A builder of robot grippers needs a round vacuum suction cup to lift pressed sheet-metal parts off a conveyor. It sells the grippers to a large appliance maker, which reopens prices every year and buys replacement cups by the box. The cup is a middle-priced wearing part: cost matters, but a dropped panel costs more than a cup.

The parts are flat or gently domed, some only 1 mm thick, with sharp cut edges and traces of press oil. Thin sheet must not be dimpled or block the suction. Bare metal must never touch the work. The parts are painted later, so silicone is banned. Fitters change cups on the line with an ordinary spanner.

The cup screws into an existing holder, which supplies vacuum through the middle of its port and brings its own seal.

The maker is a small elastomer moulder with a turning shop. It can pay for one steel mould of at most two cavities, and has one operator for the job.

| Target | Value |
|---|---|
| Lip diameter | 60 mm |
| Holding force at -0.7 bar; dry, smooth, flat work | 134 N |
| Side force, same conditions | 37 N |
| Payload, straight lift, safety factor 2 | 6.8 kg |
| Give towards flat work | at least 5 mm |
| Work out of square at first touch | up to 4° |
| Domed work | down to 85 mm radius |
| Air to empty per grip | at most 12 cm³ |
| Holder face to work, cup free | at most 30 mm |
| Mass | at most 25 g |
| Holder port | M10 x 1.5 - 6H, 9 mm deep, countersunk to 10.5 mm, flat seat 17 mm across |
| Tightening torque | 10 N m |
| Surroundings | 5 to 50 °C |
| Volume | 20,000 a year |

**Design reasoning**

## What the lift asks of a 60 mm lip

At -0.7 bar the full 60 mm circle would give 0.07 N/mm² x 2,827 mm² = 198 N. The target of 134 N needs 1,914 mm², a circle of 49 mm. So the outer 5 mm or so of the lip may lie flat and seal, but the rim must not buckle inwards. Half of 134 N carries 6.8 kg.

A dome of 85 mm radius rises 85 - √(85² - 30²) = 5.5 mm into the mouth. That, with the 5 mm of give, sets the depth. The 12 cm³ of air and the 30 mm of height work against it.

## Flat, folded or deep

| Form | At the brief's limits | Verdict |
|---|---|---|
| Flat cup, 3 mm deep inside | the dome needs 5.5 mm and hits the middle first | out |
| Bellows with one fold | lip part 5.5 mm deep, 50 mm mean bore: 10.8 cm³; fold 5 mm high, 40 mm bore: 6.3 cm³; 17 cm³ in all | too much air |
| Single deep cone | about 10.3 cm³, 26.5 mm from holder to work | chosen |

## A wall that thins steadily to the edge

The free cup is 17 mm high. Outside, a 30° cone runs up to a 20 mm neck, with a 4 mm blend. Inside, one straight 21° face runs from the lip to a roof 8.5 mm up. The two angles make the wall grow from a 0.7 mm edge to nearly 4 mm at the neck's blend. The thin edge follows the work; the thick part keeps the rim round. A knee in the inner face would give the cone a place to rock on and lift its edge, so there is none.

On the 85 mm dome the surface slopes 20.5° at the sealing edge, just less than the 21° face, so the edge touches first. Below about 83 mm radius (29.7 / sin 21°) contact moves inside the edge.

The air is a cone frustum of 10.4 cm³, plus 0.1 for the bore, less 0.2 for the pads described next.

## Pads that end the stroke

Six pads stand 2.5 mm below the roof, in a ring from 12 to 17 mm across. On flat work they land after 6 mm. They support thin sheet in the middle and keep the metal above them 2.5 mm off the work.

The channels between them are 2.5 mm wide at the pad faces and 1.6 mm at the roof. Each has about 4.5 mm² of section at its outer end, where the roof slopes down, against 4.9 mm² for the 2.5 mm bore, so any two open channels are enough.

## Joining rubber to thread

| Joint | For | Against |
|---|---|---|
| Cup pushed over a flanged stud | the stud can be used again | a 12 mm opening must stretch 38% over a 16.6 mm flange, 20,000 times a year; the seal relies on grip that relaxes |
| Cup clamped by a screw and washer | no bond | a third piece, and the clamped elastomer creeps, so the joint can loosen and leak |
| Cup moulded round the stud | two pieces, no leak path to assemble | the stud is scrapped with the worn cup |

I take the third. The buried end has a 12 mm waist above a 4 mm thick flange, which keeps the hexagon's flats. If the bond weakens, the flange still stops the cup from pulling off or turning. The flange overlaps the waist by about 80 mm², so 134 N presses on the elastomer at 1.7 MPa.

## One stud for spanner, seat and air

The stud is cut from 15 mm hexagon bar. The 9.5 mm of hexagon above the neck takes a common spanner, and its top is the seat on the holder. Torque goes straight from hexagon to thread, never through the bond.

The M10 spigot is 8 mm long and stays clear of the port's 9 mm bottom. A 7.9 mm relief lets the seat close fully. Its 0.8 mm root radius reaches 9.5 mm across at the seat, inside the port's 10.5 mm countersink.

The weakest section is the relief, 44 mm² round the bore:

- Preload at 10 N m on dry threads: 10 / (0.2 x 0.010) = 5 kN, or 113 MPa.
- Twist, with half the torque reaching the shank: 5 N m / 96 mm³ = 52 MPa.
- Side force at the lip: 37 N x 26.5 mm / 48 mm³ = 20 MPa.
- Lift: 134 N / 44 mm² = 3 MPa.

Together that is about 165 MPa, against a yield of 240 MPa for 6061-T6. The thread has its full height over only 4 mm: 5 kN / (π x 8.4 x 4 x 0.7 mm²) = 68 MPa in shear, against about 139 MPa. A steel stud of this shape would weigh 27 g, over the limit for the whole cup.

## Materials and how each piece is made

| Piece | Material | Process | What that asks of the shape |
|---|---|---|---|
| Cup | black polyester TPU, 83 to 87 Shore A, modulus at least 10 MPa at 50 °C | injected round the primed stud | 1° draft on the neck, 10° on the pads; mould split on the lip's outer rim, off the sealing face |
| Stud | aluminium 6061-T6 | sawn from drawn hexagon bar, turned from both ends, drilled, threaded, tumbled | thread, relief and seat cut in one chucking, so that the seat is square |

Polyurethane resists cut edges and press oil, and is stiffer than ordinary rubber of its hardness. The holding force depends on stiffness, so each lot is accepted on modulus as well as hardness.

The modulus is asked for at 50 °C, because polyurethane softens with heat. If a third of it goes on the way up from room temperature, a compound of 72 to 77 Shore A falls from 10 MPa to under 7, and a cup with 3% in hand no longer holds 134 N. The harder grade starts from about 20 MPa and keeps about 13. It makes the lip stiffer, most of all in the cold.

The mould shuts on the hexagon's flats and on the stud's 7 mm nose, which lies flush with the roof. The bar is therefore drawn to h9, 0.043 mm under at most. The mould pocket's lead-in leaves a 0.3 mm bead round the hexagon's foot. The gate is on top of the neck, so melt flows from thick to thin; its scar stands 0.3 mm high, clear of the spanner.

At a minute a shot, one cavity makes the year's 20,000 in about 330 hours.

## From bar to gripper

1. Saw, turn, drill, thread and tumble the stud; wash it and check the bore.
2. Mask the thread and hexagon; roughen and prime the buried end.
3. Place the stud in the mould, close, inject and cool. Use no silicone release agent.
4. Anneal, then test for leaks and pull at -0.7 bar.
5. Screw the cup into the holder with a 15 mm spanner.

Nothing is bought in except bar, compound and primer. There are no cables or hoses: air leaves through the channels, the bore and the holder. A worn cup is replaced whole.

## Against the brief

| Target | Verdict |
|---|---|
| Lip 60 mm | met |
| Hold 134 N | to be tested; estimated at 138 to 141 N at the least modulus, with friction of 0.3 to 0.5 |
| Side force 37 N | to be tested; needs friction of 37 / 134 = 0.28 |
| Payload 6.8 kg, factor 2 | to be tested with the hold |
| Give 5 mm on flat work | met: 6 mm |
| 4° out of square | to be tested; the rim must follow 2.1 mm up and down |
| Dome of 85 mm radius | fits, 0.9 mm clear of the pads; seal under load to be tested |
| Air 12 cm³ | met: 10.3 cm³ |
| Holder to work 30 mm | met: 26.5 mm |
| Mass 25 g | met: 20 g |
| Holder port | met: 6g thread for 6H, 8 mm spigot in 9 mm of depth, 9.5 mm root in the 10.5 mm countersink, face of at most 15.5 mm on the 17 mm seat |
| 10 N m | met on dry threads, by the stress above; oil on the thread raises the preload, to be tested |
| 5 to 50 °C | to be tested at both ends. At 50 °C the compound keeps the 10 MPa that the estimate of 138 N rests on, but that is only 3% above the target: a cup that falls short there carries a full load with less than the factor of 2, and a jolt could drop it, so the compound must pass the pull test at 50 °C before release. The lip is stiffer in the cold, so its seal is to be tested at 5 °C |
| Thin sheet not dimpled, bore open | channels stay open; 1 mm sheet to be tested, also at full payload, when it hangs off the pads |
| No metal on the work | met: at full stroke 2.5 mm clear on flat work, 2.3 mm on the tightest dome |
| No silicone | none in the polyurethane itself or as release agent; the suppliers must still declare the compound's additives and the primer free of it |
| Press oil, cut edges | wear and grip to be tested; the ratings are for dry work |
| Ordinary spanner | met: 15 mm |
| 20,000 a year, one operator | moulding takes about 330 hours with one cavity, if a shot takes a minute; the operator's hours for turning, priming and testing must be added up before release |
| Price | not costed; material, mould and labour per cup must be worked out before a price is offered |

The holding force is the weak spot: its margin is a few per cent and hangs on the compound's modulus. The supplier's certificate and a pull test must confirm it, both at 50 °C. The cone also stretches under load: at full payload and the least modulus the work hangs an estimated 2 mm off the pads, and at another height when the cone is cooler and stiffer, so the robot cannot rely on them for exact height. On the tightest dome little stroke is left before the pads touch.

design.py (build123d, millimetres) builds the pieces and their assembly, and ends with product, the parts list, where each made piece names the folder of its shop programs. Its other words: bodies: what moves as one, the first standing still; joins: how the copies of a body hold; joints: a tree, each at 0 in the pose drawn; holds_by: the pair that keeps a setting, or hand, or load; order: each copy with the way it comes from, and how far; show: about six seconds of the product at work; flexes: a piece that bends as the hinge; part_of: the larger machine; in_place: wound, tied or threaded where it sits; yearly: how many are made in a year; spec: the ratings, loads, sizes and flows of such a product; turn: leaves its place by turning; tools: tool points with their payload.

FILE: design.py
"""Deep round vacuum suction cup, 60 mm, of polyurethane moulded onto an aluminium stud with an M10 thread.

Both pieces have their origin on the axis, where the hexagon stands on the neck.
"""

import math

from build123d import *


# Cup, outside; heights from the free lip
LIP_D = 60
LIP_T = 0.7
CONE_ANGLE = 30
NECK_D = 20
NECK_DRAFT = 1
NECK_BLEND_R = 4
NECK_EDGE_R = 0.3
CUP_H = 17
BEAD = 0.3  # round the hexagon's foot, from the lead-in of its pocket in the mould

# Cup, the gate's scar on the neck's top, in front of a flat
GATE_OFFSET = 9.1  # from the axis
GATE_ANGLE = -30
GATE_T = 0.8
GATE_W = 4
SCAR_H = 0.3  # where the gate tears

# Cup, inside: it holds 10.3 cm3 with the bore
LIP_LAND = 0.3  # flat of the sealing edge
# One straight face from the lip to the roof: the thin edge stays on flat work through the whole stroke,
# and the wall grows to nearly 4 mm at the neck's blend, which keeps the rim round under the rated pull.
INNER_ANGLE = 21
ROOF_H = 8.5
ROOF_R = 3  # blend from the inner face to the roof
STROKE = 6  # the pads land on flat work after this travel, and clear work of 75 mm radius
TILT = 5  # degrees each way that the cone gives
PAD_COUNT = 6
PAD_IN_D = 12
PAD_OUT_D = 17  # the pads stand under the anchor's flange
PAD_DRAFT = 10
CHANNEL_W = 2.5  # air ways between the pads

# Stud, hexagon for a 15 mm spanner
HEX_AF = 15
HEX_MINUS = 0.043  # the bar is drawn to h9, so that the mould shuts on its flats
HEX_CORNER_D = 16.6
HEX_H = 9.5
HEX_FACE_D = 15.5
HEX_CHAMFER = 45
HEX_TURN = 40

# Stud, spigot: M10 x 1.5 - 6g (ISO 965), right-handed, for the holder's countersunk port, which brings the seal
THREAD_D = 10
PITCH = 1.5
CREST_D = 9.95
ROOT_D = 8.05
ROOT_W = PITCH / 6
THREAD_ANGLE = 60
THREAD_START = 0.6  # from the tip to the first groove, on +x
SPIGOT_L = 8
TIP_D = 8
RELIEF_D = 7.9
RELIEF_L = 2
RELIEF_R = 0.8
BORE_D = 2.5
MOUTH_D = 3.1

# Stud, anchor: the end that is buried in the neck
FOOT_L = 1  # the hexagon runs on into the neck
ANCHOR_FACE_D = 14.8  # buried edges are chamfered all round
WAIST_D = 12
WAIST_L = 2.5
ANCHOR_R = 0.4  # inside corners
FLANGE_T = 4  # keeps the bar's flats, so that the cup can neither pull off nor turn
NOSE_D = 7  # flush with the roof; the mould shuts on it round the bore

# Compound: black polyester polyurethane, which is stiffer than a rubber of its hardness. Each lot is accepted on both values.
# At the least modulus the cup holds 138 to 141 N on work with a friction of 0.3 to 0.5, and its rim stays round past HOLD_N.
SHORE_A = (83, 87)
MODULUS_MPA = 10  # Young's modulus at 50 °C after annealing, at least; about 20 at room temperature

# Rating, up to 50 °C
VACUUM_BAR = 0.7
HOLD_N = 134  # breakaway from dry, smooth, flat work
SHEAR_N = 37
PAYLOAD_KG = 6.8  # half of the holding force
GRAMS = 20


def tan(degrees):
    return math.tan(math.radians(degrees))


TIP_Z = HEX_H + SPIGOT_L
WAIST_Z = -FOOT_L - WAIST_L
FLANGE_Z = WAIST_Z - FLANGE_T
NOSE_Z = ROOF_H - CUP_H
HEX_DROP = (HEX_CORNER_D - HEX_FACE_D) / 2 * tan(HEX_CHAMFER)
ANCHOR_DROP = (HEX_CORNER_D - ANCHOR_FACE_D) / 2 * tan(HEX_CHAMFER)
FROM_LIP = Plane(origin=(0, 0, -CUP_H), x_dir=(1, 0, 0), z_dir=(0, -1, 0))


def corners(sketch, *points):
    return [sketch.vertices().sort_by_distance(point)[0] for point in points]


def hexagon(gap=0):
    """The bar's section with its corners turned off, and a gap all round."""
    with BuildSketch() as section:
        RegularPolygon(HEX_AF / 2 + gap, 6, major_radius=False)
        Circle(HEX_CORNER_D / 2 + gap, mode=Mode.INTERSECT)
    return section.sketch


def thread_groove():
    """One turn of the thread's groove, rising from z = 0 on +x."""
    root, rim = ROOT_D / 2, THREAD_D / 2
    mouth = ROOT_W / 2 + (rim - root) * tan(THREAD_ANGLE / 2)
    with BuildPart() as groove:
        with BuildLine():
            Helix(PITCH, PITCH, root)
        with BuildSketch(Plane.XZ):
            Polygon((root, -ROOT_W / 2), (rim, -mouth), (rim, mouth), (root, ROOT_W / 2), align=None)
        sweep(is_frenet=True)
    return groove.part


def stud_blank():
    """The stud as turned, before it is drilled and threaded."""
    nose, waist, face, corner = NOSE_D / 2, WAIST_D / 2, ANCHOR_FACE_D / 2, HEX_CORNER_D / 2
    relief, crest, tip = RELIEF_D / 2, CREST_D / 2, TIP_D / 2
    with BuildPart() as blank:
        with BuildSketch(Plane.XZ) as profile:
            Polygon(
                (0, NOSE_Z), (nose, NOSE_Z), (nose, FLANGE_Z),
                # Flange and waist
                (face, FLANGE_Z), (corner, FLANGE_Z + ANCHOR_DROP), (corner, WAIST_Z - ANCHOR_DROP), (face, WAIST_Z),
                (waist, WAIST_Z), (waist, -FOOT_L),
                # Hexagon; its top is the seat against the holder
                (face, -FOOT_L), (corner, ANCHOR_DROP - FOOT_L), (corner, HEX_H - HEX_DROP), (HEX_FACE_D / 2, HEX_H),
                # Relief and spigot, chamfered 45 degrees at both ends of the thread
                (relief, HEX_H), (relief, HEX_H + RELIEF_L), (crest, HEX_H + RELIEF_L + crest - relief),
                (crest, TIP_Z - (crest - tip)), (tip, TIP_Z), (0, TIP_Z),
                align=None)
            fillet(corners(profile, (relief, HEX_H)), RELIEF_R)
            fillet(corners(profile, (nose, FLANGE_Z), (waist, WAIST_Z), (waist, -FOOT_L)), ANCHOR_R)
        revolve(axis=Axis.Z)
        # Flats of the drawn bar
        with BuildSketch():
            RegularPolygon(HEX_AF / 2, 6, major_radius=False)
        extrude(amount=TIP_Z, both=True, mode=Mode.INTERSECT)
    return blank.part


def make_stud():
    blank, groove = stud_blank(), thread_groove()
    with BuildPart() as stud:
        add(blank)
        # Coarse helix, from the tip into the relief
        for turn in range(math.ceil((SPIGOT_L - RELIEF_L) / PITCH) + 1):
            with Locations((0, 0, TIP_Z - THREAD_START - turn * PITCH)):
                add(groove, mode=Mode.SUBTRACT)
        # Air bore, countersunk at both mouths
        with Locations(Plane.XY.offset(TIP_Z), Plane.YX.offset(-NOSE_Z)):
            CounterSinkHole(BORE_D / 2, MOUTH_D / 2, counter_sink_angle=90)
    return stud.part


def cup_form():
    """What the mould encloses: the cup, solid where the anchor stands."""
    lip, neck = LIP_D / 2, NECK_D / 2
    root = (neck, LIP_T + (lip - neck) * tan(CONE_ANGLE))
    top = (neck - (CUP_H - root[1]) * tan(NECK_DRAFT), CUP_H)
    roof = (lip - LIP_LAND - ROOF_H / tan(INNER_ANGLE), ROOF_H)
    with BuildPart() as form:
        with BuildSketch(FROM_LIP) as profile:
            Polygon((0, ROOF_H), roof, (lip - LIP_LAND, 0), (lip, 0), (lip, LIP_T), root, top, (0, CUP_H), align=None)
            fillet(corners(profile, root), NECK_BLEND_R)
            fillet(corners(profile, top), NECK_EDGE_R)
            fillet(corners(profile, roof), ROOF_R)
        revolve(axis=Axis.Z)
        # Support pads keep the work off the metal and the bore open
        with BuildSketch(Plane.XY.offset(STROKE - CUP_H)):
            Circle(PAD_OUT_D / 2)
            Circle(PAD_IN_D / 2, mode=Mode.SUBTRACT)
            with PolarLocations(PAD_OUT_D / 2, PAD_COUNT):
                Rectangle(PAD_OUT_D / 2, CHANNEL_W, mode=Mode.SUBTRACT)
        extrude(amount=ROOF_H - STROKE, taper=-PAD_DRAFT)
    return form.part


def make_cup():
    form, anchor, foot = cup_form(), stud_blank(), hexagon(BEAD)
    with BuildPart() as cup:
        add(form)
        extrude(foot, amount=BEAD, taper=45)
        with BuildSketch():
            with PolarLocations(GATE_OFFSET, 1, GATE_ANGLE):
                SlotOverall(GATE_W, GATE_T, rotation=90)
        extrude(amount=SCAR_H)
        add(anchor, mode=Mode.SUBTRACT)
    return cup.part


if __name__ == "__main__":
    place = Location((0, 0, CUP_H), (0, 0, HEX_TURN))
    assembly = Compound(children=[
        place * make_cup(),  # Cup-1
        place * make_stud(),  # Stud-1
    ])

product = {
    "name": "Vacuum suction cup, 60 mm, deep, M10",
    "yearly": 20000,
    "part_of": "robot vacuum gripper",
    "pieces": {
        "Cup": {"folder": "cup", "material": "TPU", "finish": "black rubber",
                "shore_a": SHORE_A, "modulus_MPa": MODULUS_MPA},
        "Stud": {"folder": "stud", "material": "aluminium 6061-T6", "finish": "aluminium"},
    },
    # The lip stays on the work; the cup's neck, roof and pads go with the stud
    "bodies": {"lip": ["Cup-1"], "stud": ["Stud-1"]},
    "joins": [["Cup-1", "Stud-1", "overmould"]],
    # No drives: vacuum flattens the cone, which springs back when air is let in.
    # Nothing slides in a guide: the cone bends, and the stroke ends where the pads land on the work
    # At the least modulus the payload lifts it 2 mm off its pads; the stretch of 6 mm past free at breakaway is left out
    "joints": [{"name": "cone", "type": "turn-slide", "on": "lip", "moves": "stud",
                "at": [0, 0, ROOF_H / 2], "axis": [0, 0, -1], "about": [0, 1, 0],
                "range": {"slide": [0, STROKE], "turn": [-TILT, TILT]}, "flexes": "Cup-1", "holds_by": "load"}],
    "tools": [{"on": "Cup-1", "at": [0, 0, 0], "payload_kg": PAYLOAD_KG}],
    # The melt is run into the shut mould, round the primed stud
    "order": [{"put": ["Stud-1"]}, {"put": ["Cup-1"], "in_place": "poured"}],
    "show": [
        {"move": {"cone.turn": TILT}, "seconds": 1.2},
        {"move": {"cone.turn": -TILT}, "seconds": 1.2},
        {"move": {"cone.turn": 0, "cone.slide": STROKE / 3}, "seconds": 1.2},
        {"move": {"cone.slide": STROKE}, "seconds": 1.2},
        {"move": {"cone.slide": 0}, "seconds": 1.2},
    ],
    "spec": {
        "size": [LIP_D, LIP_D, CUP_H + TIP_Z],
        "grams": GRAMS,
        "mates": [["Stud-1", f"M{THREAD_D}"]],
        "flows": [{"of": "air", "bar": -VACUUM_BAR, "in": [0, 0, ROOF_H + 1], "out": [0, 0, CUP_H + TIP_Z - 1], "bore": BORE_D}],
        # The holder pulls at the seat; the vacuum that holds the lip on the work is left out
        "loads": [{"on": "Stud-1", "newtons": HOLD_N, "way": [0, 0, 1], "at": [0, 0, CUP_H + HEX_H]},
                  {"on": "Stud-1", "newtons": SHEAR_N, "way": [1, 0, 0], "at": [0, 0, CUP_H + HEX_H]}],
    },
}
